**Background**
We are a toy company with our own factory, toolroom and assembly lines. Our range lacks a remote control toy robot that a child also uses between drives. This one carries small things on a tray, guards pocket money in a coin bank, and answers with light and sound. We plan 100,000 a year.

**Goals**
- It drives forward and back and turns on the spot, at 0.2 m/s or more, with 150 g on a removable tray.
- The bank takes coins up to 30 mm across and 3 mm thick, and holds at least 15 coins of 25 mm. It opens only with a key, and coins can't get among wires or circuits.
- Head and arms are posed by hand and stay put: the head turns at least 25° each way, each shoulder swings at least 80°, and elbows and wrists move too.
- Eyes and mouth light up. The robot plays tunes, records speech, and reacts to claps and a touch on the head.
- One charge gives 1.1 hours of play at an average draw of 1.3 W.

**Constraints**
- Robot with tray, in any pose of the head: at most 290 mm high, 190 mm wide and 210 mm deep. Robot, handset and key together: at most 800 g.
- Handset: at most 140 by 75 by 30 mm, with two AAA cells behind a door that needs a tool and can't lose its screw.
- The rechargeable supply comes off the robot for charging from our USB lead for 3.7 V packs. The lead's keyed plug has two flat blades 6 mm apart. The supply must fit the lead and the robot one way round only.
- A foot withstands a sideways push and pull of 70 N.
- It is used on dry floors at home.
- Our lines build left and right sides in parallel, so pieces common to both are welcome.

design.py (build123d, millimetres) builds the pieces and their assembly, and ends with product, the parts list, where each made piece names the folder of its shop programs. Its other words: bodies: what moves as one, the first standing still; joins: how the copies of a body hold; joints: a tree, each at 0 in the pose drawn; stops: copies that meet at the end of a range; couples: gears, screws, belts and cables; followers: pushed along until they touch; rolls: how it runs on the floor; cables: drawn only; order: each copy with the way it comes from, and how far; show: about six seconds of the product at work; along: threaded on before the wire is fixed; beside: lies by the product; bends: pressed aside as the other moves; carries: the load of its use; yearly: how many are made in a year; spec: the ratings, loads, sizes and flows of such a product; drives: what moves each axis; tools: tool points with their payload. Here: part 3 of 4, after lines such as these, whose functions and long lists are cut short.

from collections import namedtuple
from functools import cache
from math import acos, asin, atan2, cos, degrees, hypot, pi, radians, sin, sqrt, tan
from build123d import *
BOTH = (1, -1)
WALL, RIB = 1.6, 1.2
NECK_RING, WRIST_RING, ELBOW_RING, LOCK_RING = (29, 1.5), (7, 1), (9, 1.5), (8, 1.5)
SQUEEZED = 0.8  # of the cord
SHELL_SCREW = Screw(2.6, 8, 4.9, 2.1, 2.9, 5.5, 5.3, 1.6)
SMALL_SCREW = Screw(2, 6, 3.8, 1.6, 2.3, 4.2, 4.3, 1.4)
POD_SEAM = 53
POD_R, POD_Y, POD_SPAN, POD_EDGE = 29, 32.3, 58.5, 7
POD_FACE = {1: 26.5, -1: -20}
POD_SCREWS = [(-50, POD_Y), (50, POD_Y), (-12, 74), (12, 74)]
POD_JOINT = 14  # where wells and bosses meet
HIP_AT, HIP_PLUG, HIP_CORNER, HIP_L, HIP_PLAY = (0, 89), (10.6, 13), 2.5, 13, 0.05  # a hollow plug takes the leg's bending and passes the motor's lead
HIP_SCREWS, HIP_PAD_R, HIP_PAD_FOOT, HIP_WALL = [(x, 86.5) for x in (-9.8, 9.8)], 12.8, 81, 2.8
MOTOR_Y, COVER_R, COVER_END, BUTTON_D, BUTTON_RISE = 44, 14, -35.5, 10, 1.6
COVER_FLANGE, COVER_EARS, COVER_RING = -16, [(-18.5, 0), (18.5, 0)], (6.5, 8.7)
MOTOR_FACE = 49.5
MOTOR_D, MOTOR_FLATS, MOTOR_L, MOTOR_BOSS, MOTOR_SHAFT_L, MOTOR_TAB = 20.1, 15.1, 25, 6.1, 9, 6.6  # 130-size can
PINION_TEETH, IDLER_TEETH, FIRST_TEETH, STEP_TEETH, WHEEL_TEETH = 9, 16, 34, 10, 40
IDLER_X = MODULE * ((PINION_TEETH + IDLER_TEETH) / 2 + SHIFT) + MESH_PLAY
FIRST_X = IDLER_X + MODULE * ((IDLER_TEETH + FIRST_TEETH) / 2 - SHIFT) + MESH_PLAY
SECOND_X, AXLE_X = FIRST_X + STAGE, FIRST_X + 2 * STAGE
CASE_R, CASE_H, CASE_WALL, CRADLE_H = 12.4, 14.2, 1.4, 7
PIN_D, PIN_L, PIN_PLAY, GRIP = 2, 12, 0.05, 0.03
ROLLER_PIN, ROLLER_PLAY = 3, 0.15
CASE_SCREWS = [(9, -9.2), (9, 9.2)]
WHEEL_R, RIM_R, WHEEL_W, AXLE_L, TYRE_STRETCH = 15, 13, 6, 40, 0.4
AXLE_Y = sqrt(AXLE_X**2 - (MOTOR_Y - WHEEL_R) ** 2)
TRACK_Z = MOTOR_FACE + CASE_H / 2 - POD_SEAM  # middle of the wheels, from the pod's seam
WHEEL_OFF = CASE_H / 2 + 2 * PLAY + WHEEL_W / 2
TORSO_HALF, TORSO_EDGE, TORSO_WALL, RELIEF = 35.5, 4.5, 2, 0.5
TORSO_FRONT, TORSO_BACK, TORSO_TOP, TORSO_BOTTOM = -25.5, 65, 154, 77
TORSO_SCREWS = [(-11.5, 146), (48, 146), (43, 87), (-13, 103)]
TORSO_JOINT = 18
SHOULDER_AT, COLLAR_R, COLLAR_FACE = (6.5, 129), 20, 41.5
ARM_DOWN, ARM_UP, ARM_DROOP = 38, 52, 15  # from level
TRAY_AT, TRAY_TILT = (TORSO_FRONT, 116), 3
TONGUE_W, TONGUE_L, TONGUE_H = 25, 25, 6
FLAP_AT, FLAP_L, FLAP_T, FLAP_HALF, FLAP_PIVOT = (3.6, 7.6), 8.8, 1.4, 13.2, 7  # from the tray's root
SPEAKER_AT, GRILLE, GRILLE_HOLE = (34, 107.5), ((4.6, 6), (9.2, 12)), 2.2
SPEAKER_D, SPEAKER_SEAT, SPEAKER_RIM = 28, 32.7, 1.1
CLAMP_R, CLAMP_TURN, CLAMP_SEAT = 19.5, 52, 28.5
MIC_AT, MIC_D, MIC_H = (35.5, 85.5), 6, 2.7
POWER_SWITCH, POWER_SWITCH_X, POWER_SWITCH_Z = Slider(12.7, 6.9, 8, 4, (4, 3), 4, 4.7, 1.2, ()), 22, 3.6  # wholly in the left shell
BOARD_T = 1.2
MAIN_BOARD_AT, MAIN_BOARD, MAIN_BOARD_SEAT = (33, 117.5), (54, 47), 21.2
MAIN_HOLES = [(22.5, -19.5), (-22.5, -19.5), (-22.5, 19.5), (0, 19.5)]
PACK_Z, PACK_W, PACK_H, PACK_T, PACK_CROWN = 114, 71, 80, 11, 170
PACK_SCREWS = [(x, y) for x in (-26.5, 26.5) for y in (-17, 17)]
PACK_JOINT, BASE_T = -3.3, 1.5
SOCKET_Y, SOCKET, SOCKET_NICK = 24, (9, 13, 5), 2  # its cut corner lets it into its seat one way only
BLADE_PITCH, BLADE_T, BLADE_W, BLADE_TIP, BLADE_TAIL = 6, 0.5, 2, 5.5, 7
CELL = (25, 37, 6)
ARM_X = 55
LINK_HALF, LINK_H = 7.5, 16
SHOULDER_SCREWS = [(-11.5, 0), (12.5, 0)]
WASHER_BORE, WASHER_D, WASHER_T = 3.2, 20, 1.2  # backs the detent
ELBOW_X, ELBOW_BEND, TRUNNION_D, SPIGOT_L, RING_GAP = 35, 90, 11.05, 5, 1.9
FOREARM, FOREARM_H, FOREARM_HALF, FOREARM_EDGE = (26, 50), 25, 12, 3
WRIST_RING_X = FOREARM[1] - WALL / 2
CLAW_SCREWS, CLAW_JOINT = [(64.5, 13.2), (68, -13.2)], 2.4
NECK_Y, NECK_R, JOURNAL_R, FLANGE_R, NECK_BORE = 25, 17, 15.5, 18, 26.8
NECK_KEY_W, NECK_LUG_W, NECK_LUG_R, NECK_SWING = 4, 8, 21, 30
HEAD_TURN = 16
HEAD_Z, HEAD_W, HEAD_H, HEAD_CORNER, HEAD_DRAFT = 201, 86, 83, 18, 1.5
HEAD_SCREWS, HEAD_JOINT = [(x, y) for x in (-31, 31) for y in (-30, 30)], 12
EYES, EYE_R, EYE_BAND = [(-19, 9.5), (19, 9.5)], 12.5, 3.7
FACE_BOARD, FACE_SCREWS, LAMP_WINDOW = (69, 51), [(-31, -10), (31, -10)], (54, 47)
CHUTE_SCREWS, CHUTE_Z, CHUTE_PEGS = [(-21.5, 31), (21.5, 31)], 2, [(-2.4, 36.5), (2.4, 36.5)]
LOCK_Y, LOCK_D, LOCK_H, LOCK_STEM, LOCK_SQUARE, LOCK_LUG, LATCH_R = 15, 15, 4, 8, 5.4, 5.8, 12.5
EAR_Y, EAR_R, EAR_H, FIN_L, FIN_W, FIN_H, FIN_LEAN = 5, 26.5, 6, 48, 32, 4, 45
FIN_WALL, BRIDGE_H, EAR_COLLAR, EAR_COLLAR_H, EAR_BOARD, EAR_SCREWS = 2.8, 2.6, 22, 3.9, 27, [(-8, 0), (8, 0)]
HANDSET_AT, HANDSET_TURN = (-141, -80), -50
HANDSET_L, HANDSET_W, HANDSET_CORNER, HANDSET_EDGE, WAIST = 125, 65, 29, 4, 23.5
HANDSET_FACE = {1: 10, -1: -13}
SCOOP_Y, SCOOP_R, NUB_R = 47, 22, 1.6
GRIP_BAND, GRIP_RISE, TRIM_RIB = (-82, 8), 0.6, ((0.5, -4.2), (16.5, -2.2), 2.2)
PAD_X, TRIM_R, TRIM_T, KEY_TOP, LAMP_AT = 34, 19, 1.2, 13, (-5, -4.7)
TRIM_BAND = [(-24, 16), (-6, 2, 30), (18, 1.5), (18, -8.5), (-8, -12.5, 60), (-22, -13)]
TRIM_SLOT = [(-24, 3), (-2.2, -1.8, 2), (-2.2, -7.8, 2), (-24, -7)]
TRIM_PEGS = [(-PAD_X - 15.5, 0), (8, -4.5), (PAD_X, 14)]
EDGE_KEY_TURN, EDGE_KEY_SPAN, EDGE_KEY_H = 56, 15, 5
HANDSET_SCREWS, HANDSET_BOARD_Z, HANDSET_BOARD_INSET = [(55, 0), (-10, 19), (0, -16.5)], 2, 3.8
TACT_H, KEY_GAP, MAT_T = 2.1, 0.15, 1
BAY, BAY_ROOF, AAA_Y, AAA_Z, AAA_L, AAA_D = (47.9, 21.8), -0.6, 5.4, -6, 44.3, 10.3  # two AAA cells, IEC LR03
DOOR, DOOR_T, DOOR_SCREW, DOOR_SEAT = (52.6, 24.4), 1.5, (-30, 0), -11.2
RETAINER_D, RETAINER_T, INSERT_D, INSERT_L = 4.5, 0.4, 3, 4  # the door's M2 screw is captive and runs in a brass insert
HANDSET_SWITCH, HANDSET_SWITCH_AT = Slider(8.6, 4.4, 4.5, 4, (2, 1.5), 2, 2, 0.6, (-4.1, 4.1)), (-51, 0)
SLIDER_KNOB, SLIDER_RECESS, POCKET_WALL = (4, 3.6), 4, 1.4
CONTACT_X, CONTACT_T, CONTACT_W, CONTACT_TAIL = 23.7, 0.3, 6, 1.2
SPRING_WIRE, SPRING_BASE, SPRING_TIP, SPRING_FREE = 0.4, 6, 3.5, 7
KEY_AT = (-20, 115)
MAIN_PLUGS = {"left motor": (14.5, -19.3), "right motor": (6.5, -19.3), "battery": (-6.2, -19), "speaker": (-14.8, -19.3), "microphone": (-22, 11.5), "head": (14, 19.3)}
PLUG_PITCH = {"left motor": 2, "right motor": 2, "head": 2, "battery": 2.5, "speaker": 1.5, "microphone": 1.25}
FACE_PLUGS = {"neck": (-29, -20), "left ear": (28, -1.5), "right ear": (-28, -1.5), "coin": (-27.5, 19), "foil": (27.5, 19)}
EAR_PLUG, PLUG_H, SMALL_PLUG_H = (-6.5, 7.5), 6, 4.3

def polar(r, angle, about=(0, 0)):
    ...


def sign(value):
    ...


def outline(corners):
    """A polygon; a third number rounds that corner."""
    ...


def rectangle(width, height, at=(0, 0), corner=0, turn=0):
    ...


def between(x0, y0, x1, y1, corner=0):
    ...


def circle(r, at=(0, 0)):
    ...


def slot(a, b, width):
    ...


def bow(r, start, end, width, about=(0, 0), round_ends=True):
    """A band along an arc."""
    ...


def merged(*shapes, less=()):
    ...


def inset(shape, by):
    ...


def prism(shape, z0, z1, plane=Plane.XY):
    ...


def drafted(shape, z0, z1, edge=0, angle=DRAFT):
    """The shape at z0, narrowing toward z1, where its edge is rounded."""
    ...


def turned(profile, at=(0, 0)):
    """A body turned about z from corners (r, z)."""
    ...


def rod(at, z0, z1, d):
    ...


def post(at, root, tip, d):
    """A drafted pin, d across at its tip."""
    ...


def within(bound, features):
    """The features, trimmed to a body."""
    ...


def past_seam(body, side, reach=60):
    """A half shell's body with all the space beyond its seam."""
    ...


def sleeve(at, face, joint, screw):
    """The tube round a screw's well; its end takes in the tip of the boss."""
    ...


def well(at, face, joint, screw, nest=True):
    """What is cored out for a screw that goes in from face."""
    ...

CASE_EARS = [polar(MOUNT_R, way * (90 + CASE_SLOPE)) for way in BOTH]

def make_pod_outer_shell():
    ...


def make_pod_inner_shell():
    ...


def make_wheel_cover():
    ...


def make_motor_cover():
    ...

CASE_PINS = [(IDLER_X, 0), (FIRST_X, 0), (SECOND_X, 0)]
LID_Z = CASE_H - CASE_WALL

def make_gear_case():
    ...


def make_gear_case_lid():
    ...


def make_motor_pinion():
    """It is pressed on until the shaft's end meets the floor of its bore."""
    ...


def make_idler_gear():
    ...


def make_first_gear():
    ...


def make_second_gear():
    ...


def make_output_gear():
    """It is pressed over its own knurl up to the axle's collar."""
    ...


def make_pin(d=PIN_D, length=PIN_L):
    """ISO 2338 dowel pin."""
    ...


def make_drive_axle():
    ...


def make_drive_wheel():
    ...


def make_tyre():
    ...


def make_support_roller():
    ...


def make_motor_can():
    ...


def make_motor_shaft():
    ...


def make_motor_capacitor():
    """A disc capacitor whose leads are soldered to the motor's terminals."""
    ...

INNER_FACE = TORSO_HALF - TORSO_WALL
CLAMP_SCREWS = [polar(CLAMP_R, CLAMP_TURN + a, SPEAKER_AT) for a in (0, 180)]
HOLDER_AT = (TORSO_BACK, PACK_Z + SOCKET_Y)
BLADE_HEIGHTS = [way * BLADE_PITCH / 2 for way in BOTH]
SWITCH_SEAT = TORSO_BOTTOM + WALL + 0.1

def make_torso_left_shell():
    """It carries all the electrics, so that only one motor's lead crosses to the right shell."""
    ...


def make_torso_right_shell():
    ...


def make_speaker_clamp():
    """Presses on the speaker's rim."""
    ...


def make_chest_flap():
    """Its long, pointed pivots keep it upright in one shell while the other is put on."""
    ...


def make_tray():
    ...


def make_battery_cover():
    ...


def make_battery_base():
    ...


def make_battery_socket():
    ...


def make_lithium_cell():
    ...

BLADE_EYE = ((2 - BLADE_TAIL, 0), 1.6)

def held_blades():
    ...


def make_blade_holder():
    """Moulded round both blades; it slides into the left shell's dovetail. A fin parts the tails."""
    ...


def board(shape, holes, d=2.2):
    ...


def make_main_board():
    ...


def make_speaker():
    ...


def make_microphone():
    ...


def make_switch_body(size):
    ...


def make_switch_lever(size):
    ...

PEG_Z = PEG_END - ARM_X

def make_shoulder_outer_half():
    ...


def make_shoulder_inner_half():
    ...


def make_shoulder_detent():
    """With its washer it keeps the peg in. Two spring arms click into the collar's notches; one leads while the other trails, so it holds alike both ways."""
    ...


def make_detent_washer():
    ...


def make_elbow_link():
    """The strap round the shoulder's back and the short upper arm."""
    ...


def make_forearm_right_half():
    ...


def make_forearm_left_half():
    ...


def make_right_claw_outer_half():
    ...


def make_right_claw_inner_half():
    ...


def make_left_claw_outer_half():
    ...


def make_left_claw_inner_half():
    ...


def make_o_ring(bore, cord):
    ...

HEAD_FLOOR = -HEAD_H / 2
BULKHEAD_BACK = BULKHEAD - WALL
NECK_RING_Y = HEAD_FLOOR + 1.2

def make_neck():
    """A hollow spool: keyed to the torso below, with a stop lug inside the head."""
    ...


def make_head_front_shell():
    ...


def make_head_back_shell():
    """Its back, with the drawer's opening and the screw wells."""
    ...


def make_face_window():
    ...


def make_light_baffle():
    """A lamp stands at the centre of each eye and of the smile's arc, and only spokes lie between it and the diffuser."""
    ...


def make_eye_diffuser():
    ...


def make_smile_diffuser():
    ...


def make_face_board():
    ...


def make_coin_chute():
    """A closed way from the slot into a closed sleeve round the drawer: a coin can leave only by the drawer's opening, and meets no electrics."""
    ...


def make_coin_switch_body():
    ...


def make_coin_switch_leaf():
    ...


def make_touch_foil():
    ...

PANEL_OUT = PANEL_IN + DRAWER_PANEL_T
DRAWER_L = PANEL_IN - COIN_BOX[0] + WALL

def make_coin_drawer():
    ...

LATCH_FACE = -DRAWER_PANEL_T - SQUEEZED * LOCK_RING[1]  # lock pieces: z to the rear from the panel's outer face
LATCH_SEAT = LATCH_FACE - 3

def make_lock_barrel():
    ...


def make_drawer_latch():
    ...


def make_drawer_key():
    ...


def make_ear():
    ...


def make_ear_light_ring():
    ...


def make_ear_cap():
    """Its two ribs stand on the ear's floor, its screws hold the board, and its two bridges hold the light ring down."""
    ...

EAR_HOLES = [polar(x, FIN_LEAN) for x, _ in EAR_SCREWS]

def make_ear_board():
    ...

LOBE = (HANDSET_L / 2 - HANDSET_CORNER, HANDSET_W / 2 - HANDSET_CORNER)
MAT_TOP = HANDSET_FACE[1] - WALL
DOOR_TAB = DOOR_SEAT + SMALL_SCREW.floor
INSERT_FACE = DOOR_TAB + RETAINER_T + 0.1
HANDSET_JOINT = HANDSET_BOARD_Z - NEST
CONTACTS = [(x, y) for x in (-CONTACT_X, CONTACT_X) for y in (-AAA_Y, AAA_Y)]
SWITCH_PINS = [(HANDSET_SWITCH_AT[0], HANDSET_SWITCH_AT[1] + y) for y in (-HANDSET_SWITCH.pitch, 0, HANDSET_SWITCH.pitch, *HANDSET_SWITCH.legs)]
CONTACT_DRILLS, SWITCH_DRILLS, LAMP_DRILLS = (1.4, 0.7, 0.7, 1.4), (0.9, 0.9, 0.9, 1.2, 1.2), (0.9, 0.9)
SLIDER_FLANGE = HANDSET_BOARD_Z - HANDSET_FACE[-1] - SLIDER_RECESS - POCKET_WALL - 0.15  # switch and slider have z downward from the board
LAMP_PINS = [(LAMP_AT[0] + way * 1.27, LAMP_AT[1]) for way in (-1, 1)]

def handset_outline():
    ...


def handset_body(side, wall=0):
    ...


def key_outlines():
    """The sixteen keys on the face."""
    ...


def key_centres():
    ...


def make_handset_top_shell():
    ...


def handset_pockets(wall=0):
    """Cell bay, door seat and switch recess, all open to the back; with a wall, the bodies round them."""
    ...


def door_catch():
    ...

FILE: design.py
def make_handset_back_shell():
    back, sole = HANDSET_FACE[-1], INSERT_FACE + INSERT_L + 0.8
    with BuildPart() as shell:
        add(handset_body(-1))
        add(handset_body(-1, WALL), mode=Mode.SUBTRACT)
        add(handset_pockets(POCKET_WALL) + [post(DOOR_SCREW, DOOR_TAB, sole + RIB, INSERT_D + 3)])
        add(within(past_seam(handset_body(-1, WALL / 2), -1), [sleeve(at, back, HANDSET_JOINT, SMALL_SCREW) for at in HANDSET_SCREWS]))
        add([post((x, y), back + 1, HANDSET_BOARD_Z, 2.6) for x in (-PAD_X - 6, PAD_X + 6) for y in (-14, 14)])  # carry the board under the thumbs
        add(handset_pockets() + [rod(DOOR_SCREW, DOOR_TAB, INSERT_FACE, RETAINER_D + 0.5), rod(DOOR_SCREW, DOOR_TAB, sole, INSERT_D)], mode=Mode.SUBTRACT)
        add([hole for at in HANDSET_SCREWS for hole in well(at, back, HANDSET_JOINT, SMALL_SCREW)], mode=Mode.SUBTRACT)
        add([prism(rectangle(1.2, CONTACT_TAIL + 0.8, (x - 0.2 * sign(x), y)), BAY_ROOF - 0.5, HANDSET_BOARD_Z) for x, y in CONTACTS], mode=Mode.SUBTRACT)
        add([prism(rectangle(SLIDER_KNOB[1] + 0.5, SLIDER_KNOB[0] + HANDSET_SWITCH.travel + 0.8, HANDSET_SWITCH_AT), back, 0), door_catch()], mode=Mode.SUBTRACT)
    return shell.part


def make_switch_slider():
    """Sits on the switch's lever and reaches out to the finger; its flange lies under the shell."""
    (long, wide), tip = HANDSET_SWITCH.lever_size, HANDSET_SWITCH.height + HANDSET_SWITCH.lever
    with BuildPart() as slider:
        add(prism(rectangle(12, 6.4, corner=1), SLIDER_FLANGE - RIB, SLIDER_FLANGE))
        add(drafted(rectangle(*SLIDER_KNOB, corner=0.8), SLIDER_FLANGE, HANDSET_BOARD_Z - HANDSET_FACE[-1] - 0.8, 0.5))
        add(drafted(rectangle(long + 2 * RIB, wide + 2 * RIB), SLIDER_FLANGE - RIB, tip - 3))
        add(prism(rectangle(long - 0.04, wide - 0.04), 0, tip), mode=Mode.SUBTRACT)
    return slider.part


def make_cell_door():
    back = HANDSET_FACE[-1]
    with BuildPart() as door:
        add(prism(merged(rectangle(*DOOR), between(DOOR_SCREW[0], -3.5, 0, 3.5)), back, back + DOOR_T))
        add(drafted(circle(3.5, DOOR_SCREW), back, DOOR_TAB))
        add(prism(between(DOOR[0] / 2 - 2.5, -2, DOOR[0] / 2 + 2, 2), back + DOOR_T, back + DOOR_T + 1.2))
        add(well(DOOR_SCREW, back, DOOR_TAB, SMALL_SCREW, False), mode=Mode.SUBTRACT)
    return door.part


def make_handset_trim():
    top = HANDSET_FACE[1]
    plate = merged(circle(TRIM_R, (-PAD_X, 0)), circle(TRIM_R, (PAD_X, 0)), outline(TRIM_BAND), less=[circle(12, (-PAD_X, 0)), outline(TRIM_SLOT)])
    with BuildPart() as trim:
        add(prism(plate, top, top + TRIM_T))
        add(turned([(10.5, top + TRIM_T), (13.8, top + TRIM_T), (13, top + TRIM_T + 0.9), (12.4, top + TRIM_T + 0.9)], (PAD_X, 0)))
        add(drafted(slot(*TRIM_RIB), top + TRIM_T, top + TRIM_T + 0.5, 0.4))
        add([prism(inset(key, -0.3), top, KEY_TOP) for key in key_outlines()], mode=Mode.SUBTRACT)
        add([rod(at, top, MAT_TOP + 0.1, 2) for at in TRIM_PEGS])
    return trim.part


def make_keypad():
    """Sixteen keys on one web, each with a plunger over its switch; feet press the board down."""
    web, board_top = MAT_TOP - MAT_T, HANDSET_BOARD_Z + BOARD_T
    bays = [outline([(-21, 28), (-15, 13), (7, 13), (13, 21), (20, 28)]), outline([(-24, -28), (-13, -20), (-6, -11), (6, -11), (13, -20), (24, -28)]), circle(2.3, LAMP_AT), circle(5, HANDSET_SCREWS[0])]
    with BuildPart() as pad:
        add(prism(merged(rectangle(106, 53, corner=17), less=bays), web, MAT_TOP))
        add([drafted(key, MAT_TOP, KEY_TOP, 0.6) for key in key_outlines()])
        add([post(at, web, board_top + TACT_H + KEY_GAP, 2.6) for at in key_centres()] + [post(at, web, board_top, 2.6) for at in KEYPAD_FEET])
    return pad.part


KEYPAD_FEET = [(-40, 14), (-42, -13), (40, 14), (42, -13), (0, 9)]


def make_edge_key():
    face = bow(HANDSET_CORNER - 0.55, -EDGE_KEY_SPAN, EDGE_KEY_SPAN, 2.8, round_ends=False)
    flange = bow(HANDSET_CORNER - WALL - 0.9, -EDGE_KEY_SPAN - 4, EDGE_KEY_SPAN + 4, 1.4, round_ends=False)
    return drafted(merged(face, flange), 0, EDGE_KEY_H)


def handset_board_outline():
    return merged(inset(handset_outline(), HANDSET_BOARD_INSET), less=[circle(SCOOP_R + 2.8, (0, SCOOP_Y))])


def make_handset_board():
    with BuildPart() as laminate:
        add(board(handset_board_outline(), HANDSET_SCREWS, SMALL_SCREW.boss + 0.3))
        add([rod(at, 0, BOARD_T, d) for at, d in zip(CONTACTS + SWITCH_PINS + LAMP_PINS, CONTACT_DRILLS + SWITCH_DRILLS + LAMP_DRILLS)], mode=Mode.SUBTRACT)
    return laminate.part


CONTACT_TOP, CONTACT_NECK, CONTACT_FOOT = HANDSET_BOARD_Z + BOARD_T + 0.8, BAY_ROOF - 0.1, AAA_Z - CONTACT_W / 2
PLUS_POLE = CONTACT_X - CONTACT_T / 2


def contact_outline():
    half = [(CONTACT_TAIL / 2, CONTACT_TOP), (CONTACT_TAIL / 2, CONTACT_NECK), (CONTACT_W / 2, CONTACT_NECK), (CONTACT_W / 2, CONTACT_FOOT)]
    return half + [(-y, z) for y, z in half[::-1]]


def make_cell_contact():
    """The plate at a plus pole. It lies on the bay's wall, and its tail is soldered into the board."""
    with BuildPart() as contact:
        add(prism(outline(contact_outline()), -CONTACT_T / 2, CONTACT_T / 2, Plane.YZ))
    return contact.part


def make_cell_spring():
    w, base, tip, fitted = SPRING_WIRE, SPRING_BASE / 2, SPRING_TIP / 2, CONTACT_X + PLUS_POLE - AAA_L
    with BuildPart() as spring:
        add(turned([(base - w, -w / 2), (base, -w / 2), (base, w / 2), (tip, fitted), (tip - w, fitted), (base - w, w / 2)]))
        add(prism(circle(w / 2 - 0.01), base - w / 2, CONTACT_TOP - AAA_Z, Plane.YZ))
    return spring.part


def make_aaa_cell():
    r = AAA_D / 2
    return turned([(0, 0), (r - 0.4, 0), (r, 0.5), (r, AAA_L - 1.7), (r - 0.4, AAA_L - 1.2), (1.85, AAA_L - 1.2), (1.85, AAA_L), (0, AAA_L)])


def make_indicator_lamp():
    with BuildPart() as lamp:
        add(turned([(0, 0), (1.9, 0), (1.9, 1), (1.5, 1), (1.5, 5.2, 1.4), (0, 5.2)]))
        add([prism(rectangle(0.5, 0.5, (x, 0)), 0, -4) for x in (-1.27, 1.27)])
    return lamp.part


def make_screw(screw, pinned=False):
    """Pan-head screw for plastics, with a cross recess or, to keep common screwdrivers out, a T8 recess with a pin."""
    r, head, high = screw.d / 2, screw.head / 2, 0.83 * screw.d
    recess = [rectangle(screw.d, 0.2 * screw.d, turn=turn) for turn in (0, 90)]
    if pinned:
        recess = [merged(circle(0.9), *[circle(0.3, polar(0.9, 60 * k)) for k in range(6)], less=[circle(0.4)])]
    with BuildPart() as fastener:
        add(turned([(0, -screw.length), (0.2 * r, -screw.length), (r, 0.8 * screw.d - screw.length), (r, 0), (head, 0), (head, 0.58 * high), (0.68 * head, high), (0, high)]))
        add([prism(shape, 0.45 * high, high) for shape in recess], mode=Mode.SUBTRACT)
    return fastener.part


def make_door_screw():
    """ISO 7045 M2 x 6."""
    with BuildPart() as fastener:
        add(turned([(0, -6), (0.75, -6), (1, -5.75), (1, 0), (2, 0), (2, 0.7), (1.2, 1.6), (0, 1.6)]))
        add([prism(rectangle(2, 0.4, turn=turn), 0.7, 1.6) for turn in (0, 90)], mode=Mode.SUBTRACT)
    return fastener.part


def make_door_insert():
    return prism(merged(circle(INSERT_D / 2), less=[circle(SMALL_SCREW.d / 2)]), 0, -INSERT_L)


def make_door_retainer():
    """Grips the screw's thread behind the door, so that the screw stays with it."""
    return prism(merged(circle(RETAINER_D / 2), less=[circle(SMALL_SCREW.d / 2 - 0.02)]), 0, RETAINER_T)


# Where the pieces stand. Of each pair, the left one comes first.

SIDE_NAME = {1: "left", -1: "right"}


def frame(origin, x, z):
    return Location(Plane(origin, x_dir=x, z_dir=z))


def shift(at=(0, 0), z=0, turn=0, way=1):
    """A place in a piece's frame; way = -1 turns it over."""
    return Location((*at, z), (0, 0, turn)) * Location((0, 0, 0), (0 if way > 0 else 180, 0, 0))


def screws(place, spots, seat, way):
    """Screws whose heads bear at z = seat and whose tips point along way."""
    return [place * shift(at, seat, way=-way) for at in spots]


ALONG_ARM = (0, -cos(radians(ARM_DROOP)), -sin(radians(ARM_DROOP)))
TORSO = frame((0, 0, 0), (0, 1, 0), (1, 0, 0))
LEG = {s: frame((s * POD_SEAM, 0, 0), (0, s, 0), (s, 0, 0)) for s in BOTH}
GEARBOX = {s: frame((s * MOTOR_FACE, 0, MOTOR_Y), (0, AXLE_Y, WHEEL_R - MOTOR_Y), (s, 0, 0)) for s in BOTH}
ROLLER = {s: LEG[s] * shift((-s * AXLE_Y, WHEEL_R), TRACK_Z) for s in BOTH}
WHEELS = [GEARBOX[s] * shift((AXLE_X, 0), CASE_H / 2 + way * WHEEL_OFF, way=way) for s in BOTH for way in BOTH]
SHOULDER = {s: frame((s * ARM_X, *SHOULDER_AT), ALONG_ARM, (s, 0, 0)) for s in BOTH}
ARM = {s: frame((s * ARM_X, *SHOULDER_AT), ALONG_ARM, (-1, 0, 0)) for s in BOTH}
NECK = frame((0, NECK_Y, HEAD_Z), (1, 0, 0), (0, -1, 0))
HEAD_UPRIGHT = Location((0, NECK_Y, HEAD_Z), (0, 0, HEAD_TURN))
HEAD = HEAD_UPRIGHT * frame((0, 0, 0), (1, 0, 0), (0, -1, 0))
EAR = {s: HEAD_UPRIGHT * frame((s * HEAD_W / 2, 0, EAR_Y), (0, *polar(1, FIN_LEAN)), (s, 0, 0)) for s in BOTH}
EAR_BOARDS = {s: EAR[s] * shift(z=-EAR_COLLAR_H - BOARD_T, turn=-FIN_LEAN) for s in BOTH}
FACE_BOARD_AT = HEAD * shift(z=BULKHEAD_BACK - BOARD_T)
FOIL = HEAD * Location((0, HEAD_H / 2 - WALL, 0), (90 + HEAD_DRAFT, 0, 0)) * shift((0, 16))
LOCK = HEAD_UPRIGHT * frame((0, PANEL_OUT, LOCK_Y), (-1, 0, 0), (0, 1, 0))
PACK = frame((0, TORSO_BACK + 0.1, PACK_Z), (1, 0, 0), (0, -1, 0))
TRAY = Location((0, *TRAY_AT), (-TRAY_TILT, 0, 0))
FLAP_REST = degrees(asin((FLAP_AT[1] - TONGUE_H - FLAP_T / 2) / FLAP_L))
FLAP = TRAY * Location((0, *FLAP_AT), (-FLAP_REST, 0, 0)) * shift(turn=90)
MAIN = frame((MAIN_BOARD_SEAT, *MAIN_BOARD_AT), (0, -1, 0), (-1, 0, 0))
SPEAKER = TORSO * shift(SPEAKER_AT, SPEAKER_SEAT)
MICROPHONE = TORSO * shift(MIC_AT, INNER_FACE - MIC_H)
SWITCH = frame((POWER_SWITCH_Z, POWER_SWITCH_X, SWITCH_SEAT + POWER_SWITCH.height), (0, 1, 0), (0, 0, -1))
HOLDER = TORSO * shift(HOLDER_AT)
LITHIUM_CELL = PACK * shift(z=-BASE_T, turn=-90)
HANDSET = Location((*HANDSET_AT, -HANDSET_FACE[-1]), (0, 0, HANDSET_TURN))
HANDSET_SLIDER = HANDSET * shift(HANDSET_SWITCH_AT, HANDSET_BOARD_Z, 90, -1)
EDGE_KEYS = [HANDSET * shift((way * LOBE[0], LOBE[1]), 0, 90 - way * (90 - EDGE_KEY_TURN)) for way in BOTH]
AAA_CELLS = [HANDSET * frame((way * (PLUS_POLE - AAA_L), way * AAA_Y, AAA_Z), (0, 0, 1), (way, 0, 0)) for way in BOTH]

if __name__ == "__main__":
    shell_screw, small_screw = make_screw(SHELL_SCREW), make_screw(SMALL_SCREW)

    def pair(places, piece, *spots):
        """A copy on each side, or one at each of several spots there."""
        return [places[s] * spot * piece for s in BOTH for spot in spots or [shift()]]

    def copies(places, piece):
        return [place * piece for place in places]

    assembly = Compound(children=[
        TORSO * make_torso_left_shell(),  # Torso left shell-1
        TORSO * make_torso_right_shell(),  # Torso right shell-1
        *copies(screws(TORSO, TORSO_SCREWS, TORSO_JOINT - SHELL_SCREW.floor, 1), shell_screw),  # Torso screw
        MAIN * make_main_board(),  # Main board-1
        *copies(screws(MAIN, MAIN_HOLES, BOARD_T, -1), small_screw),  # Board screw
        SPEAKER * make_speaker(),  # Speaker-1
        TORSO * shift(SPEAKER_AT, CLAMP_SEAT, CLAMP_TURN, -1) * make_speaker_clamp(),  # Speaker clamp-1
        *copies(screws(TORSO, CLAMP_SCREWS, CLAMP_SEAT - WALL, 1), small_screw),  # Speaker screw
        MICROPHONE * make_microphone(),  # Microphone-1
        SWITCH * make_switch_body(POWER_SWITCH),  # Power switch-1
        SWITCH * make_switch_lever(POWER_SWITCH),  # Power switch lever-1
        *[HOLDER * blade for blade in held_blades()],  # Battery blade
        HOLDER * make_blade_holder(),  # Blade holder-1
        FLAP * make_chest_flap(),  # Chest flap-1
        TRAY * make_tray(),  # Tray-1
        PACK * make_battery_cover(),  # Battery cover-1
        PACK * make_battery_base(),  # Battery base-1
        PACK * shift((0, SOCKET_Y), -BASE_T) * make_battery_socket(),  # Battery socket-1
        LITHIUM_CELL * make_lithium_cell(),  # Lithium cell-1
        *copies(screws(PACK, PACK_SCREWS, PACK_JOINT + SMALL_SCREW.floor, -1), small_screw),  # Battery screw
        *pair(LEG, make_pod_outer_shell()),  # Pod outer shell
        *pair(LEG, make_pod_inner_shell()),  # Pod inner shell
        *pair(LEG, shell_screw, *screws(shift(), POD_SCREWS, POD_JOINT - SHELL_SCREW.floor, 1)),  # Pod screw
        *pair(LEG, shell_screw, *screws(shift(), HIP_SCREWS, TORSO_HALF - HIP_WALL - POD_SEAM, 1)),  # Hip screw
        *pair(LEG, make_wheel_cover(), shift((0, POD_Y), POD_FACE[1])),  # Wheel cover
        *pair(LEG, make_motor_cover(), shift((0, MOTOR_Y))),  # Motor cover
        *pair(LEG, small_screw, *screws(shift((0, MOTOR_Y)), COVER_EARS, COVER_FLANGE + WALL, -1)),  # Motor cover screw
        *pair(GEARBOX, make_gear_case()),  # Gear case
        *pair(GEARBOX, make_gear_case_lid()),  # Gear case lid
        *pair(GEARBOX, small_screw, *screws(shift(), CASE_SCREWS, CASE_H, -1)),  # Gear case screw
        *pair(GEARBOX, shell_screw, *screws(shift(), CASE_EARS, LID_Z, 1)),  # Gearbox screw
        *pair(GEARBOX, make_motor_can()),  # Motor
        *pair(GEARBOX, make_motor_shaft()),  # Motor shaft

        *copies([GEARBOX[s] * shift(turn=90 + 90 * s) for s in BOTH], make_motor_capacitor()),  # Motor capacitor
        *pair(GEARBOX, make_motor_pinion()),  # Motor pinion
        *pair(GEARBOX, make_pin(), *[shift(at, (CASE_H - PIN_L) / 2) for at in CASE_PINS]),  # Gear pin
        *pair(GEARBOX, make_idler_gear(), shift((IDLER_X, 0))),  # Idler gear
        *pair(GEARBOX, make_first_gear(), shift((FIRST_X, 0))),  # First gear
        *pair(GEARBOX, make_second_gear(), shift((SECOND_X, 0))),  # Second gear
        *pair(GEARBOX, make_output_gear(), shift((AXLE_X, 0))),  # Output gear
        *pair(GEARBOX, make_drive_axle(), shift((AXLE_X, 0))),  # Drive axle
        *copies(WHEELS, make_drive_wheel()),  # Drive wheel
        *copies(WHEELS, make_tyre()),  # Tyre
        *pair(ROLLER, make_support_roller()),  # Support roller
        *pair(ROLLER, make_pin(ROLLER_PIN, AXLE_L), shift(z=-AXLE_L / 2)),  # Roller pin
        *pair(SHOULDER, make_shoulder_outer_half()),  # Shoulder outer half
        *pair(SHOULDER, make_shoulder_inner_half()),  # Shoulder inner half
        *pair(SHOULDER, small_screw, *screws(shift(), SHOULDER_SCREWS, LINK_HALF - SMALL_SCREW.floor, 1)),  # Shoulder screw
        *pair(SHOULDER, make_shoulder_detent(), shift(z=PEG_Z)),  # Shoulder detent
        *pair(SHOULDER, make_detent_washer(), shift(z=PEG_Z - WALL - WASHER_T)),  # Detent washer
        *pair(SHOULDER, shell_screw, shift(z=PEG_Z - WALL - WASHER_T, way=-1)),  # Detent screw
        *pair(SHOULDER, make_elbow_link()),  # Elbow link
        *pair(ARM, make_forearm_right_half()),  # Forearm right half
        *pair(ARM, make_forearm_left_half()),  # Forearm left half
        *pair(ARM, make_o_ring(*ELBOW_RING), shift((ELBOW_X, 0))),  # Elbow ring
        *pair(ARM, make_o_ring(*WRIST_RING), Location((WRIST_RING_X, 0, 0), (0, 90, 0))),  # Wrist ring
        ARM[1] * make_left_claw_outer_half(),  # Left claw outer half-1
        ARM[1] * make_left_claw_inner_half(),  # Left claw inner half-1
        ARM[-1] * make_right_claw_outer_half(),  # Right claw outer half-1
        ARM[-1] * make_right_claw_inner_half(),  # Right claw inner half-1
        *copies([place for s in BOTH for place in screws(ARM[s], CLAW_SCREWS, s * (CLAW_JOINT + SMALL_SCREW.floor), -s)], small_screw),  # Claw screw
        NECK * make_neck(),  # Neck-1
        Location((0, NECK_Y, HEAD_Z + NECK_RING_Y)) * make_o_ring(*NECK_RING),  # Neck ring-1
        HEAD * make_head_front_shell(),  # Head front shell-1
        HEAD * make_head_back_shell(),  # Head back shell-1
        *copies(screws(HEAD, HEAD_SCREWS, HEAD_JOINT - SHELL_SCREW.floor, 1), make_screw(SHELL_SCREW, True)),  # Head screw
        HEAD * make_face_window(),  # Face window-1
        HEAD * make_light_baffle(),  # Light baffle-1
        *copies([HEAD * shift((x, 0)) for x, _ in EYES], make_eye_diffuser()),  # Eye diffuser
        HEAD * make_smile_diffuser(),  # Smile diffuser-1
        FACE_BOARD_AT * make_face_board(),  # Face board-1
        *copies(screws(FACE_BOARD_AT, FACE_SCREWS, 0, 1), shell_screw),  # Face screw
        HEAD * make_coin_chute(),  # Coin chute-1
        *copies(screws(HEAD, CHUTE_SCREWS, CHUTE_Z, 1), small_screw),  # Chute screw
        HEAD * make_coin_switch_body(),  # Coin switch-1
        HEAD * make_coin_switch_leaf(),  # Coin switch leaf-1
        FOIL * make_touch_foil(),  # Touch foil-1
        *pair(EAR, make_ear()),  # Ear
        *pair(EAR, make_ear_light_ring()),  # Ear light ring
        *pair(EAR, make_ear_cap()),  # Ear cap
        *pair(EAR_BOARDS, make_ear_board()),  # Ear board
        *pair(EAR_BOARDS, small_screw, *screws(shift(), EAR_HOLES, 0, 1)),  # Ear screw
        HEAD_UPRIGHT * make_coin_drawer(),  # Coin drawer-1
        LOCK * make_lock_barrel(),  # Lock barrel-1
        LOCK * shift(z=LATCH_FACE + SQUEEZED * LOCK_RING[1] / 2) * make_o_ring(*LOCK_RING),  # Lock ring-1
        LOCK * make_drawer_latch(),  # Drawer latch-1
        LOCK * shift(z=LATCH_SEAT - SMALL_SCREW.floor, way=-1) * small_screw,  # Latch screw-1
        shift(KEY_AT, turn=90) * make_drawer_key(),  # Drawer key-1
        HANDSET * make_handset_back_shell(),  # Handset back shell-1
        HANDSET * make_handset_top_shell(),  # Handset top shell-1
        *copies(screws(HANDSET, HANDSET_SCREWS, HANDSET_JOINT - SMALL_SCREW.floor, 1), small_screw),  # Handset screw
        HANDSET * make_handset_trim(),  # Handset trim-1
        HANDSET * make_keypad(),  # Keypad-1
        *copies(EDGE_KEYS, make_edge_key()),  # Edge key
        HANDSET * shift(z=HANDSET_BOARD_Z) * make_handset_board(),  # Handset board-1
        HANDSET * shift(LAMP_AT, HANDSET_BOARD_Z + BOARD_T + 2.2) * make_indicator_lamp(),  # Indicator lamp-1
        HANDSET_SLIDER * make_switch_body(HANDSET_SWITCH),  # Handset switch-1
        HANDSET_SLIDER * make_switch_lever(HANDSET_SWITCH),  # Handset switch lever-1
        HANDSET_SLIDER * shift((-HANDSET_SWITCH.travel / 2, 0)) * make_switch_slider(),  # Switch slider-1
        *copies([HANDSET * shift((way * CONTACT_X, way * AAA_Y)) for way in BOTH], make_cell_contact()),  # Cell contact
        *copies([HANDSET * frame((-way * CONTACT_X, way * AAA_Y, AAA_Z), (0, 0, 1), (way, 0, 0)) for way in BOTH], make_cell_spring()),  # Cell spring
        *copies(AAA_CELLS, make_aaa_cell()),  # AAA cell
        HANDSET * make_cell_door(),  # Cell door-1
        HANDSET * shift(DOOR_SCREW, DOOR_SEAT, way=-1) * make_door_screw(),  # Door screw-1
        HANDSET * shift(DOOR_SCREW, DOOR_TAB + 0.05) * make_door_retainer(),  # Door screw retainer-1
        HANDSET * shift(DOOR_SCREW, INSERT_FACE, way=-1) * make_door_insert(),  # Door insert-1
    ])


# The product

WHITE, BLACK, NATURAL, GREEN = "#f4f4f6 plastic", "#24272b plastic", "#ece6d6 plastic", "#19f0c8 plastic"
ACETAL = "acetal (POM)"
MOULDED = {
    ("ABS", WHITE): ["Torso left shell", "Torso right shell", "Speaker clamp", "Chest flap", "Tray", "Battery cover", "Battery base", "Wheel cover", "Shoulder outer half", "Shoulder inner half",
                     "Forearm right half", "Forearm left half", "Neck", "Head front shell", "Head back shell", "Coin chute", "Coin drawer", "Lock barrel", "Drawer key", "Handset back shell", "Handset top shell", "Cell door"],
    ("ABS", BLACK): ["Pod outer shell", "Pod inner shell", "Motor cover", "Drive wheel", "Blade holder", "Elbow link", "Left claw outer half", "Left claw inner half", "Right claw outer half", "Right claw inner half",
                     "Light baffle", "Ear", "Ear cap", "Edge key", "Switch slider"],
    ("ABS", NATURAL): ["Gear case", "Gear case lid"],
    ("ABS", "#b4b7ba plastic"): ["Handset trim"],
    (ACETAL, NATURAL): ["Motor pinion", "Idler gear", "First gear", "Second gear", "Output gear", "Shoulder detent", "Drawer latch"],
    (ACETAL, BLACK): ["Support roller"],
    ("PS", "#101214 clear"): ["Face window"],
    ("PS", GREEN): ["Eye diffuser", "Smile diffuser"],
    ("PS", "#3cf08c plastic"): ["Ear light ring"],
    ("TPE", "black rubber"): ["Tyre"],
    ("silicone", "black rubber"): ["Keypad"],
    ("FR4", "green"): ["Main board", "Face board", "Ear board", "Handset board"],
    ("phosphor bronze", "nickel"): ["Battery blade", "Cell contact"],
    ("cold-heading steel C10C", "zinc steel"): ["Drive axle"],
}
pieces = {name: {"folder": name.lower().replace(" ", "_"), "material": material, "finish": finish} for (material, finish), names in MOULDED.items() for name in names}
pieces["Shoulder detent"]["flexible"] = True  # its two arms
for name in ("Torso", "Pod", "Hip", "Gearbox", "Detent", "Head", "Face"):
    pieces[f"{name} screw"] = {"bought": "TAPPING 2.6x8"}  # the head's are ordered with a T8 recess and pin
for name in ("Board", "Speaker", "Battery", "Motor cover", "Gear case", "Shoulder", "Claw", "Chute", "Ear", "Latch", "Handset"):
    pieces[f"{name} screw"] = {"bought": "TAPPING 2x6"}


def unit(name, material, finish, grams, **more):
    return {"bought": name, "material": material, "finish": finish, "grams": grams, **more}


MOTOR, POWER, SLIDER, LEAF = "small brushed DC motor 130, 3.7 V, 13000 rpm", "slide switch SPDT, 12.7 x 6.9, 4 mm travel, 3 A", "slide switch SPDT, 8.6 x 4.4, 2 mm travel, lever 4", "leaf switch, normally open, operating force 0.02 N, 12 V 50 mA"
pieces |= {
    "Gear pin": {"bought": "ISO2338 2x12"},
    "Roller pin": {"bought": "ISO2338 3x40"},
    "Door screw": {"bought": "ISO7045 M2x6"},
    "Door insert": {"bought": "INSERT M2x4"},
    "Door screw retainer": unit(f"push-on retaining washer for M2 screws, {RETAINER_D} x {RETAINER_T}", "nylon", "white plastic", 0.01),
    **{f"{name} ring": {"bought": f"ORING {bore}x{cord}"} for name, (bore, cord) in (("Neck", NECK_RING), ("Wrist", WRIST_RING), ("Elbow", ELBOW_RING), ("Lock", LOCK_RING))},
    "AAA cell": {"bought": "CELL AAA"},
    "Indicator lamp": {"bought": "LED 3", "finish": "red plastic"},
    "Detent washer": unit(f"penny washer {WASHER_BORE} x {WASHER_D} x {WASHER_T}", "steel", "zinc steel", 2.9),
    "Motor": unit(MOTOR, "steel", "zinc steel", 16.6),
    "Motor shaft": unit(MOTOR, "steel", "steel", 0.27),
    "Motor capacitor": unit("ceramic disc capacitor 100 nF 50 V", "ceramic, tinned copper", "orange", 0.15),
    "Speaker": unit("mylar-cone toy speaker, 28 mm, 8 ohm, 0.5 W", "zinc steel", "zinc steel", 5.5),
    "Microphone": unit("electret microphone, 6 mm, two pins, 2 V", "aluminium", "aluminium", 0.26),
    "Power switch": unit(POWER, "zinc steel", "zinc steel", 1.2),
    "Power switch lever": unit(POWER, "pom", "black plastic", 0.05),
    "Handset switch": unit(SLIDER, "zinc steel", "zinc steel", 0.37),
    "Handset switch lever": unit(SLIDER, "pom", "black plastic", 0.04),
    "Coin switch": unit(LEAF, "pom", "black plastic", 0.15),
    "Coin switch leaf": unit(LEAF, "phosphor bronze", "bronze", 0.03, flexible=True),
    "Cell spring": unit(f"conical battery spring with solder leg, wire {SPRING_WIRE}, {SPRING_BASE} across, free length {SPRING_FREE}", "spring steel", "nickel", 0.08),
    "Touch foil": unit("self-adhesive copper foil 32 x 18", "copper", "copper", 0.3, flexible=True),
    "Lithium cell": unit("high-rate lithium polymer pouch cell 602535, 3.7 V, 0.4 Ah, 15C, with 4 A protection board and thermistor", "foil pouch, lithium polymer", "silver foil", 11.5),
    "Battery socket": unit("keyed two-pole blade socket, 6 mm pitch, 3 A", "PA66, phosphor bronze contacts", "white plastic", 0.8),
}


def point(place, x=0, y=0, z=0):
    return [round(v, 3) for v in (place * Location((x, y, z))).position]


def towards(place, x=0, y=0, z=1):
    return [round(a - b, 6) for a, b in zip((place * Location((x, y, z))).position, place.position)]


def one(name, side):
    return f"{name}-{1 if side > 0 else 2}"


def several(name, count, side=1):
    """The copies of a piece on one side."""
    return [f"{name}-{k + 1 + count * (side < 0)}" for k in range(count)]


def hinge(name, on, moves, place, at=(0, 0, 0), axis=(0, 0, 1), **more):
    return {"name": name, "type": "hinge", "on": on, "moves": moves, "at": point(place, *at), "axis": towards(place, *axis), **more}


def put(names, way=None, travel=40):
    return {"put": [names] if isinstance(names, str) else names, **({"from": way, "travel": travel} if way else {})}


def group(name, *steps):
    return {"group": name, "steps": list(steps)}


LEFT, RIGHT, UP, DOWN, BEHIND, AHEAD = [1, 0, 0], [-1, 0, 0], [0, 0, 1], [0, 0, -1], [0, 1, 0], [0, -1, 0]
FACE_WAY, BACK_WAY = towards(HEAD), towards(HEAD, z=-1)

bodies = {
    "frame": ["Torso left shell-1", "Neck ring-1"],
    "head": ["Head front shell-1", "Head back shell-1", "Face window-1", "Light baffle-1", "Smile diffuser-1", "Face board-1", "Coin chute-1", "Coin switch-1", "Coin switch leaf-1", "Touch foil-1"]
    + [copy for name in ("Eye diffuser", "Face screw", "Chute screw", "Ear", "Ear light ring", "Ear cap", "Ear board") for copy in several(name, 2)] + several("Head screw", 4) + several("Ear screw", 4),
    "drawer": ["Coin drawer-1", "Lock ring-1"],
    "lock": ["Lock barrel-1", "Drawer latch-1", "Latch screw-1"],
    "tray": ["Tray-1"],
    "flap": ["Chest flap-1"],
    "power lever": ["Power switch lever-1"],
    "handset lever": ["Handset switch lever-1", "Switch slider-1"],
}
joints = [
    hinge("neck", "frame", "head", NECK, axis=(0, 1, 0), range=[-NECK_SWING - HEAD_TURN, NECK_SWING - HEAD_TURN], holds_by=["Neck ring-1", "Head back shell-1"]),
    {"name": "drawer", "type": "slide", "on": "head", "moves": "drawer", "at": point(LOCK), "axis": BACK_WAY, "range": [0, DRAWER_L + 2], "after": {"lock": 90}, "comes_out": True},
    hinge("lock", "drawer", "lock", LOCK, range=[0, 90], holds_by=["Lock ring-1", "Drawer latch-1"]),
    {"name": "tray", "type": "slide", "on": "frame", "moves": "tray", "at": point(TRAY), "axis": towards(TRAY, 0, -1, 0), "range": [0, TONGUE_L + 3], "comes_out": True},
    hinge("flap", "frame", "flap", FLAP, axis=(0, 1, 0), range=[0, 90]),
    {"name": "power switch", "type": "slide", "on": "frame", "moves": "power lever", "at": point(SWITCH), "axis": BEHIND, "range": [0, POWER_SWITCH.travel]},
    {"name": "handset switch", "type": "slide", "on": "frame", "moves": "handset lever", "at": point(HANDSET_SLIDER), "axis": towards(HANDSET_SLIDER, 1, 0, 0), "range": [0, HANDSET_SWITCH.travel]},
]
stops = [{"joint": "neck", "at": way * NECK_SWING - HEAD_TURN, "between": ["Neck-1", "Head front shell-1"]} for way in BOTH]
joins = [
    ["Face window-1", "Head front shell-1", "snap"],
    ["Battery cover-1", "Torso left shell-1", "snap"],
    ["Battery cover-1", "Torso right shell-1", "snap"],
    ["Lithium cell-1", "Battery base-1", "glue"],  # double-sided foam tape
    *[["Blade holder-1", copy, "overmould"] for copy in several("Battery blade", 2)],
    ["Microphone-1", "Torso left shell-1", "glue"],
    ["Coin switch-1", "Coin chute-1", "glue"],
    ["Touch foil-1", "Head front shell-1", "glue"],
    ["Handset trim-1", "Handset top shell-1", "glue"],
    ["Door insert-1", "Handset back shell-1", "press"],
    ["Door screw retainer-1", "Door screw-1", "press"],
    ["Switch slider-1", "Handset switch lever-1", "press"],  # the shell keeps it on
    *[[copy, "Handset board-1", "solder"] for copy in ["Indicator lamp-1", "Handset switch-1", *several("Cell contact", 2), *several("Cell spring", 2)]],
]
couples, drives, order = [], [], []

for s, side in SIDE_NAME.items():
    mine, out, inward = lambda name: one(name, s), [s, 0, 0], [-s, 0, 0]
    torso, claw = f"Torso {side} shell-1", [f"{side.title()} claw {half} half-1" for half in ("outer", "inner")]
    wheels, tyres = several("Drive wheel", 2, s), several("Tyre", 2, s)
    train = [("wheel", AXLE_X, "Output gear"), ("second gear", SECOND_X, "Second gear"), ("first gear", FIRST_X, "First gear"), ("idler", IDLER_X, "Idler gear"), ("motor", 0, "Motor pinion")]
    ratios = [WHEEL_TEETH / STEP_TEETH, WHEEL_TEETH / STEP_TEETH, FIRST_TEETH / IDLER_TEETH, IDLER_TEETH / PINION_TEETH]
    for name, x, gear in train:
        bodies[f"{side} {name}"] = [mine(gear)]
        joints.append(hinge(f"{side} {name}", "frame", f"{side} {name}", GEARBOX[s], (x, 0, CASE_H / 2), (0, 0, s)))
    couples += [{"follows": f"{side} {b[0]}", "drive": f"{side} {a[0]}", "ratio": -ratio, "between": [mine(b[2]), mine(a[2])]} for a, b, ratio in zip(train, train[1:], ratios)]
    bodies[f"{side} wheel"] += [mine("Drive axle"), *wheels, *tyres]
    bodies[f"{side} motor"].append(mine("Motor shaft"))
    # The motor gives 0.7 mN m at its best, and 1.9 at the bridge's limit of 1 A; 60:1 and four meshes at 0.92 leave these at the wheel.
    drives.append({"joint": f"{side} wheel", "by": [mine("Motor"), mine("Motor shaft")], "rated": 0.03, "peak": 0.08, "speed": 900})
    bodies |= {
        f"{side} roller": [mine("Support roller")],
        f"{side} upper arm": [mine(name) for name in ("Shoulder inner half", "Shoulder outer half", "Elbow link", "Shoulder detent", "Detent washer", "Detent screw")] + several("Shoulder screw", 2, s),
        f"{side} forearm": [mine(name) for name in ("Forearm right half", "Forearm left half", "Elbow ring")],
        f"{side} claw": [*claw, mine("Wrist ring"), *several("Claw screw", 2, s)],
    }
    # A raised arm clears the head only while that looks ahead; the elbow folds downward, and clears the leg once the arm is raised.
    joints += [
        hinge(f"{side} roller", "frame", f"{side} roller", ROLLER[s], axis=(0, 0, s)),
        hinge(f"{side} shoulder", "frame", f"{side} upper arm", ARM[s], (0, 0, s * (ARM_X - COLLAR_FACE)), range=[ARM_DROOP - ARM_DOWN, ARM_DROOP + ARM_UP], after={"neck": -HEAD_TURN}, holds_by=[mine("Shoulder detent"), torso]),
        hinge(f"{side} elbow", f"{side} upper arm", f"{side} forearm", ARM[s], (ELBOW_X, 0, 0), (0, 0, -1), range=[0, ELBOW_BEND], after={"neck": -HEAD_TURN, f"{side} shoulder": ARM_DROOP + ARM_UP}, holds_by=[mine("Elbow ring"), mine("Elbow link")]),
        hinge(f"{side} wrist", f"{side} forearm", f"{side} claw", ARM[s], (FOREARM[1], 0, 0), (1, 0, 0), after={"neck": -HEAD_TURN, f"{side} shoulder": 45}, holds_by=[mine("Wrist ring"), mine("Forearm right half")]),
    ]
    stops += [{"joint": f"{side} shoulder", "at": at, "between": [mine("Shoulder inner half"), torso]} for at in (ARM_DROOP - ARM_DOWN, ARM_DROOP + ARM_UP)]
    joins += [[mine("Motor pinion"), mine("Motor shaft"), "press"], [mine("Motor capacitor"), mine("Motor"), "solder"], [mine("Wheel cover"), mine("Pod outer shell"), "glue"]]
    joins += [[copy, mine("Drive axle"), "press"] for copy in [mine("Output gear"), *wheels]]
    joins += [[tyre, wheel, "press"] for tyre, wheel in zip(tyres, wheels)]  # stretched on
    joins.append([mine("Forearm left half"), mine("Forearm right half"), "glue"])
    order += [
        group(f"{side} motor", put([mine("Motor"), mine("Motor shaft")]), put(mine("Motor capacitor"), inward), put(mine("Motor pinion"), out)),
        group(f"{side} axle", put(mine("Drive axle")), put(mine("Output gear"), inward)),
        *[group(f"{side} wheel {k}", put(wheels[k]), put(tyres[k], out)) for k in (0, 1)],
        group(f"{side} gearbox", put(mine("Gear case")), put(several("Gear pin", 3, s), out), put(mine("Idler gear"), out), put(mine("First gear"), out), put(f"@{side} axle", out),
              put(mine("Second gear"), out), put(mine("Gear case lid"), out), put(several("Gear case screw", 2, s), out), put(f"@{side} motor", inward), put(f"@{side} wheel 0", out), put(f"@{side} wheel 1", inward)),
        group(f"{side} inner pod", put(mine("Pod inner shell")), put(mine("Motor cover"), out, 60), put(several("Motor cover screw", 2, s), out)),
        group(f"{side} leg", put(mine("Pod outer shell")), put(f"@{side} gearbox", inward), put(several("Gearbox screw", 2, s), inward, 50), put(mine("Roller pin"), inward), put(mine("Support roller"), inward, 50),
              put(f"@{side} inner pod", inward, 60), put(several("Pod screw", 4, s), inward, 60), put(mine("Wheel cover"), out)),
        group(f"{side} claw", put(claw[0]), put(claw[1], inward), put(several("Claw screw", 2, s), inward), put(mine("Wrist ring"), towards(ARM[s], -1, 0, 0))),
        group(f"{side} trunnion", put(mine("Forearm left half")), put(mine("Elbow ring"), RIGHT)),
        group(f"{side} arm", put(mine("Forearm right half")), put(mine("Elbow link"), LEFT), put(f"@{side} claw", LEFT), put(f"@{side} trunnion", LEFT),
              put(mine("Shoulder outer half"), out), put(mine("Shoulder inner half"), inward), put(several("Shoulder screw", 2, s), inward)),
        group(f"{side} ear", put(mine("Ear")), put(mine("Ear light ring"), towards(EAR[s])), put(mine("Ear cap"), towards(EAR[s])), put(mine("Ear board"), towards(EAR[-s])), put(several("Ear screw", 2, s), towards(EAR[-s]))),
        group(f"{side} side", put(torso), put(f"@{side} leg", out), put(several("Hip screw", 2, s), inward, 60), put(f"@{side} arm", out), put(mine("Shoulder detent"), inward, 60), put(mine("Detent washer"), inward, 60), put(mine("Detent screw"), inward, 60),
              *[put(names, inward, 60) for names in ("Microphone-1", "Speaker-1", "Speaker clamp-1", several("Speaker screw", 2), "Main board-1", several("Board screw", 4)) if s > 0]),
    ]

order += [
    group("neck", put("Neck-1"), put("Neck ring-1", UP)),  # this ring and the wrists' are stretched over their flanges
    group("chute", put("Coin chute-1"), put(["Coin switch-1", "Coin switch leaf-1"], FACE_WAY)),
    group("bank", put("Head back shell-1"), put("Coin drawer-1", BACK_WAY, 80), put("Lock barrel-1", BACK_WAY),
          *[{"put": [copy], "path": [towards(HEAD, z=12), [0, 0, 10], towards(HEAD, z=80)]} for copy in ("Lock ring-1", "Drawer latch-1")], put("Latch screw-1", FACE_WAY, 80)),
    group("blades", put(several("Battery blade", 2)), put("Blade holder-1", RIGHT)),
    group("head", put("Head front shell-1"), put("Light baffle-1", FACE_WAY), put("Face board-1", BACK_WAY), put(several("Face screw", 2), BACK_WAY), put([*several("Eye diffuser", 2), "Smile diffuser-1"], FACE_WAY),
          put("Face window-1", FACE_WAY), put("Touch foil-1", towards(FOIL, 0, -1, 0)), put("@left ear", BACK_WAY), put("@right ear", BACK_WAY), put("@neck", BACK_WAY),
          put("@chute", BACK_WAY, 50), put(several("Chute screw", 2), BACK_WAY, 60), put("@bank", BACK_WAY, 90), put(several("Head screw", 4), BACK_WAY, 80)),
    group("battery", put("Battery base-1"), put("Battery socket-1", BEHIND), put("Lithium cell-1", BEHIND), put("Battery cover-1", BEHIND), put(several("Battery screw", 4), AHEAD)),
    group("handset board", put("Handset board-1"), put("Indicator lamp-1", UP), put(["Handset switch-1", "Handset switch lever-1"], DOWN), put("Switch slider-1", DOWN)),
    group("handset", put("Handset back shell-1"), put("Door insert-1", DOWN), put("@handset board", UP), put(several("Cell contact", 2) + several("Cell spring", 2), DOWN), put(several("Edge key", 2), UP), put("Keypad-1", UP), put("Handset top shell-1", UP),
          put("Handset trim-1", UP), put(several("Handset screw", 3), DOWN), put("AAA cell-1", DOWN), put("AAA cell-2", DOWN), put("Door screw retainer-1", DOWN),
          {"put": ["Cell door-1"], "turn": {"at": point(HANDSET, DOOR[0] / 2, 0, HANDSET_FACE[-1] + DOOR_T), "axis": towards(HANDSET, 0, -1, 0), "angle": 12}, "from": towards(HANDSET, -1, 0, -0.25), "travel": 40},
          put("Door screw-1", DOWN)),
    put("@left side"),  # it lies seam up, and holds all that follows until the right side is put on; the head rests in the same nest
    put(["Power switch-1", "Power switch lever-1"], RIGHT),
    put("@blades", RIGHT),
    put("Chest flap-1", RIGHT),
    put("@head", RIGHT, 120),
    put("@right side", RIGHT, 100),
    put(several("Torso screw", 4), RIGHT, 110),
    put("@battery", BEHIND),
    put("Tray-1", towards(TRAY, 0, -1, 0)),
    put("@handset", UP),
    put("Drawer key-1", UP),
]


def lead(d, colour, *stations):
    return {"d": d, "finish": f"{colour} plastic", "through": [[body, point(place, *at), towards(place, *way)] for body, place, at, way in stations]}


def plug(body, board_place, at, height, going):
    """A station on a plug of the given height; going is 1 where the lead leaves it, -1 where it arrives."""
    return body, board_place, (*at, height + BOARD_T * (height > 0)), (0, 0, going * sign(height))


def main_plug(name, pin=0, going=1):
    x, y = MAIN_PLUGS[name]
    return plug("frame", MAIN, (x + pin * PLUG_PITCH[name] / 2, y), PLUG_H, going)


def face_plug(name, pin=0, going=-1):
    x, y = FACE_PLUGS[name]
    return plug("head", FACE_BOARD_AT, (x + pin, y), -SMALL_PLUG_H, going)


def fixed(at, way, place=Location()):
    return "frame", place, at, way


# Rails. VBAT, 3.7 V: cell (6 A), its protection (which reads the thermistor), keyed socket, blades, power switch, 1.5 A resettable fuse; 0.27 ohm in all.
#        It feeds both bridges, the amplifier and the two rails below. The USB charging lead, whose keyed plug fits the module's socket, is left out
#        In play it gives 0.35 A: motors 0.4 A for half of the time, lamps 0.1, logic and sound 0.05. At most it gives 2.7 A, at 3.0 V, for half a second.
#        +3V0, 0.25 A: from VBAT through the main board's regulator, for controller, flash, radio and microphone.
#        +4V0, 0.3 A: from VBAT through the main board's step-up converter, for the head's five lamps and the touch chip's own 3 V regulator.
#        Handset: 3 V, 30 mA from two AAA cells through its slide switch.
# Motors: one half of the main board's DRV8847 each, limited to 1 A, by a red and a black wire through the hip. The controller ramps them over 0.5 s. No brakes or encoders.
#        Against a wall the tyres slip at 0.5 A; a wheel that is held is cut off after 0.5 s.
# Speaker: the main board's amplifier, two wires. Microphone: its preamplifier, two wires.
# Head: six cores through the neck (+4V0, two grounds, lamp data, touch, coin) to the face board; from there three cores to each ear,
#       two wires to the coin switch and one to the touch foil.
# Stop: the power switch cuts VBAT; the handset's stop key, a touch on the head or a lost link put the bridges to sleep.
WIRE, SUPPLY_WIRE, POLES = 1, 1.3, {1: "red", -1: "black"}
SWITCH_TIP = SWITCH_SEAT + POWER_SWITCH.height + 3.2
cables = [
    lead(SUPPLY_WIRE, "red", fixed((BLADE_EYE[0][0], BLADE_HEIGHTS[0], -BLADE_T / 2), (0, 0, -1), HOLDER), fixed((-9, 54, 128), DOWN), fixed((0, 30, 106), (0, -0.5, -1)), fixed((POWER_SWITCH_Z, POWER_SWITCH_X, SWITCH_TIP), DOWN)),
    lead(SUPPLY_WIRE, "red", fixed((POWER_SWITCH_Z, POWER_SWITCH_X - POWER_SWITCH.pitch, SWITCH_TIP), UP), fixed((-2, 27, 95), BEHIND), main_plug("battery", -1, -1)),
    lead(SUPPLY_WIRE, "black", fixed((BLADE_EYE[0][0], BLADE_HEIGHTS[1], BLADE_T / 2), (0, 0, 1), HOLDER), fixed((5, 52, 122), (0, -0.5, -1)), fixed((4, 42, 107), DOWN), main_plug("battery", 1, -1)),
    lead(0.8, "yellow", ("head", FOIL, (10, -3, 0.1), (0, 0, 1)), ("head", HEAD, (21, 26.3, 13), (1, 0, 0)), face_plug("foil", 0.5)),
]
for pole, colour in POLES.items():
    cables += [
        lead(SUPPLY_WIRE, colour, fixed((CELL[1] / 2, 6 - pole * 3, -5.2), (1, 0, 0), PACK), fixed((19 + pole * 1.2, 16.5, -5.2), (-0.5, 1, 0), PACK), fixed((SOCKET[0] / 2, SOCKET_Y + pole * BLADE_PITCH / 2, -5.5), (-1, 0, 0), PACK)),
        lead(WIRE, colour, main_plug("speaker", pole), fixed((9, 41 - pole, 93.5), (0, -1, -0.4)), fixed((21, 36 - pole, 91.8), LEFT), fixed((-pole * 1.3, -9, -3.9), (0, 0, 1), SPEAKER)),
        lead(0.8, colour, main_plug("microphone", pole), fixed((8, 56 + pole, 116), DOWN), fixed((11 + pole, 52, 88), (0, -0.3, -1)), fixed((17 + pole, 43, 80.8), AHEAD), fixed((-pole * 1.27, 0, -2), (0, 0, 1), MICROPHONE)),
        lead(0.8, colour, ("head", HEAD, (pole * 0.8, CHUTE_PEGS[0][1], CHUTE_Z + WALL + 3), (0, 0, 1)), ("head", HEAD, (-21, 26.3, 13 + pole / 2), (-1, 0, 0)), face_plug("coin", pole / 2)),
    ]
    for s, side in SIDE_NAME.items():
        apart = pole * 0.7
        slack = [fixed((-7, 33 + apart, 108), (-0.5, 0.5, 1)), fixed((-19, 35 + apart, 127), RIGHT), fixed((-27, 22 + apart, 107), (0, -1, -0.6))]  # enough to plug it in with the shells side by side
        to_hip = [fixed((8 + apart, 8, 97), AHEAD)] if s > 0 else [*slack, fixed((-14 + apart, 6, 98), (0, -1, -0.3))]
        cables.append(lead(WIRE, colour, main_plug(f"{side} motor", pole), *to_hip, fixed((s * 20, apart, HIP_AT[1]), (s, 0, 0)), fixed((s * 38.5, apart, HIP_AT[1]), (s, 0, 0)), fixed((s * 45, apart, 78), DOWN), fixed((s * 45, 5 + 3 * apart, 62), DOWN),
                           fixed((pole * 2.5, s * 9.7, -12), (0, 0, -1), GEARBOX[s]), fixed((pole * 5, s * 9, -23), (0, 0, -1), GEARBOX[s]), fixed((pole * MOTOR_TAB, s, -MOTOR_L - 2.4), (0, -s, 0), GEARBOX[s])))
for k, colour in enumerate(("red", "green", "yellow", "white", "black", "black")):
    pin = k - 2.5
    round_sleeve = [("head", HEAD, (-14, -31, 7 + pin), (-1, 0, 0)), ("head", HEAD, (-25.8, -26, 8 + pin), (-0.6, 0.8, 0))]
    cables.append(lead(0.8, colour, main_plug("head", 2 * pin), fixed((0, NECK_Y - 4 - 1.6 * pin, TORSO_TOP - 4), UP), ("head", HEAD, (1.6 * pin, HEAD_FLOOR + 3, 5), (0, 1, 0)), *round_sleeve, face_plug("neck", pin)))
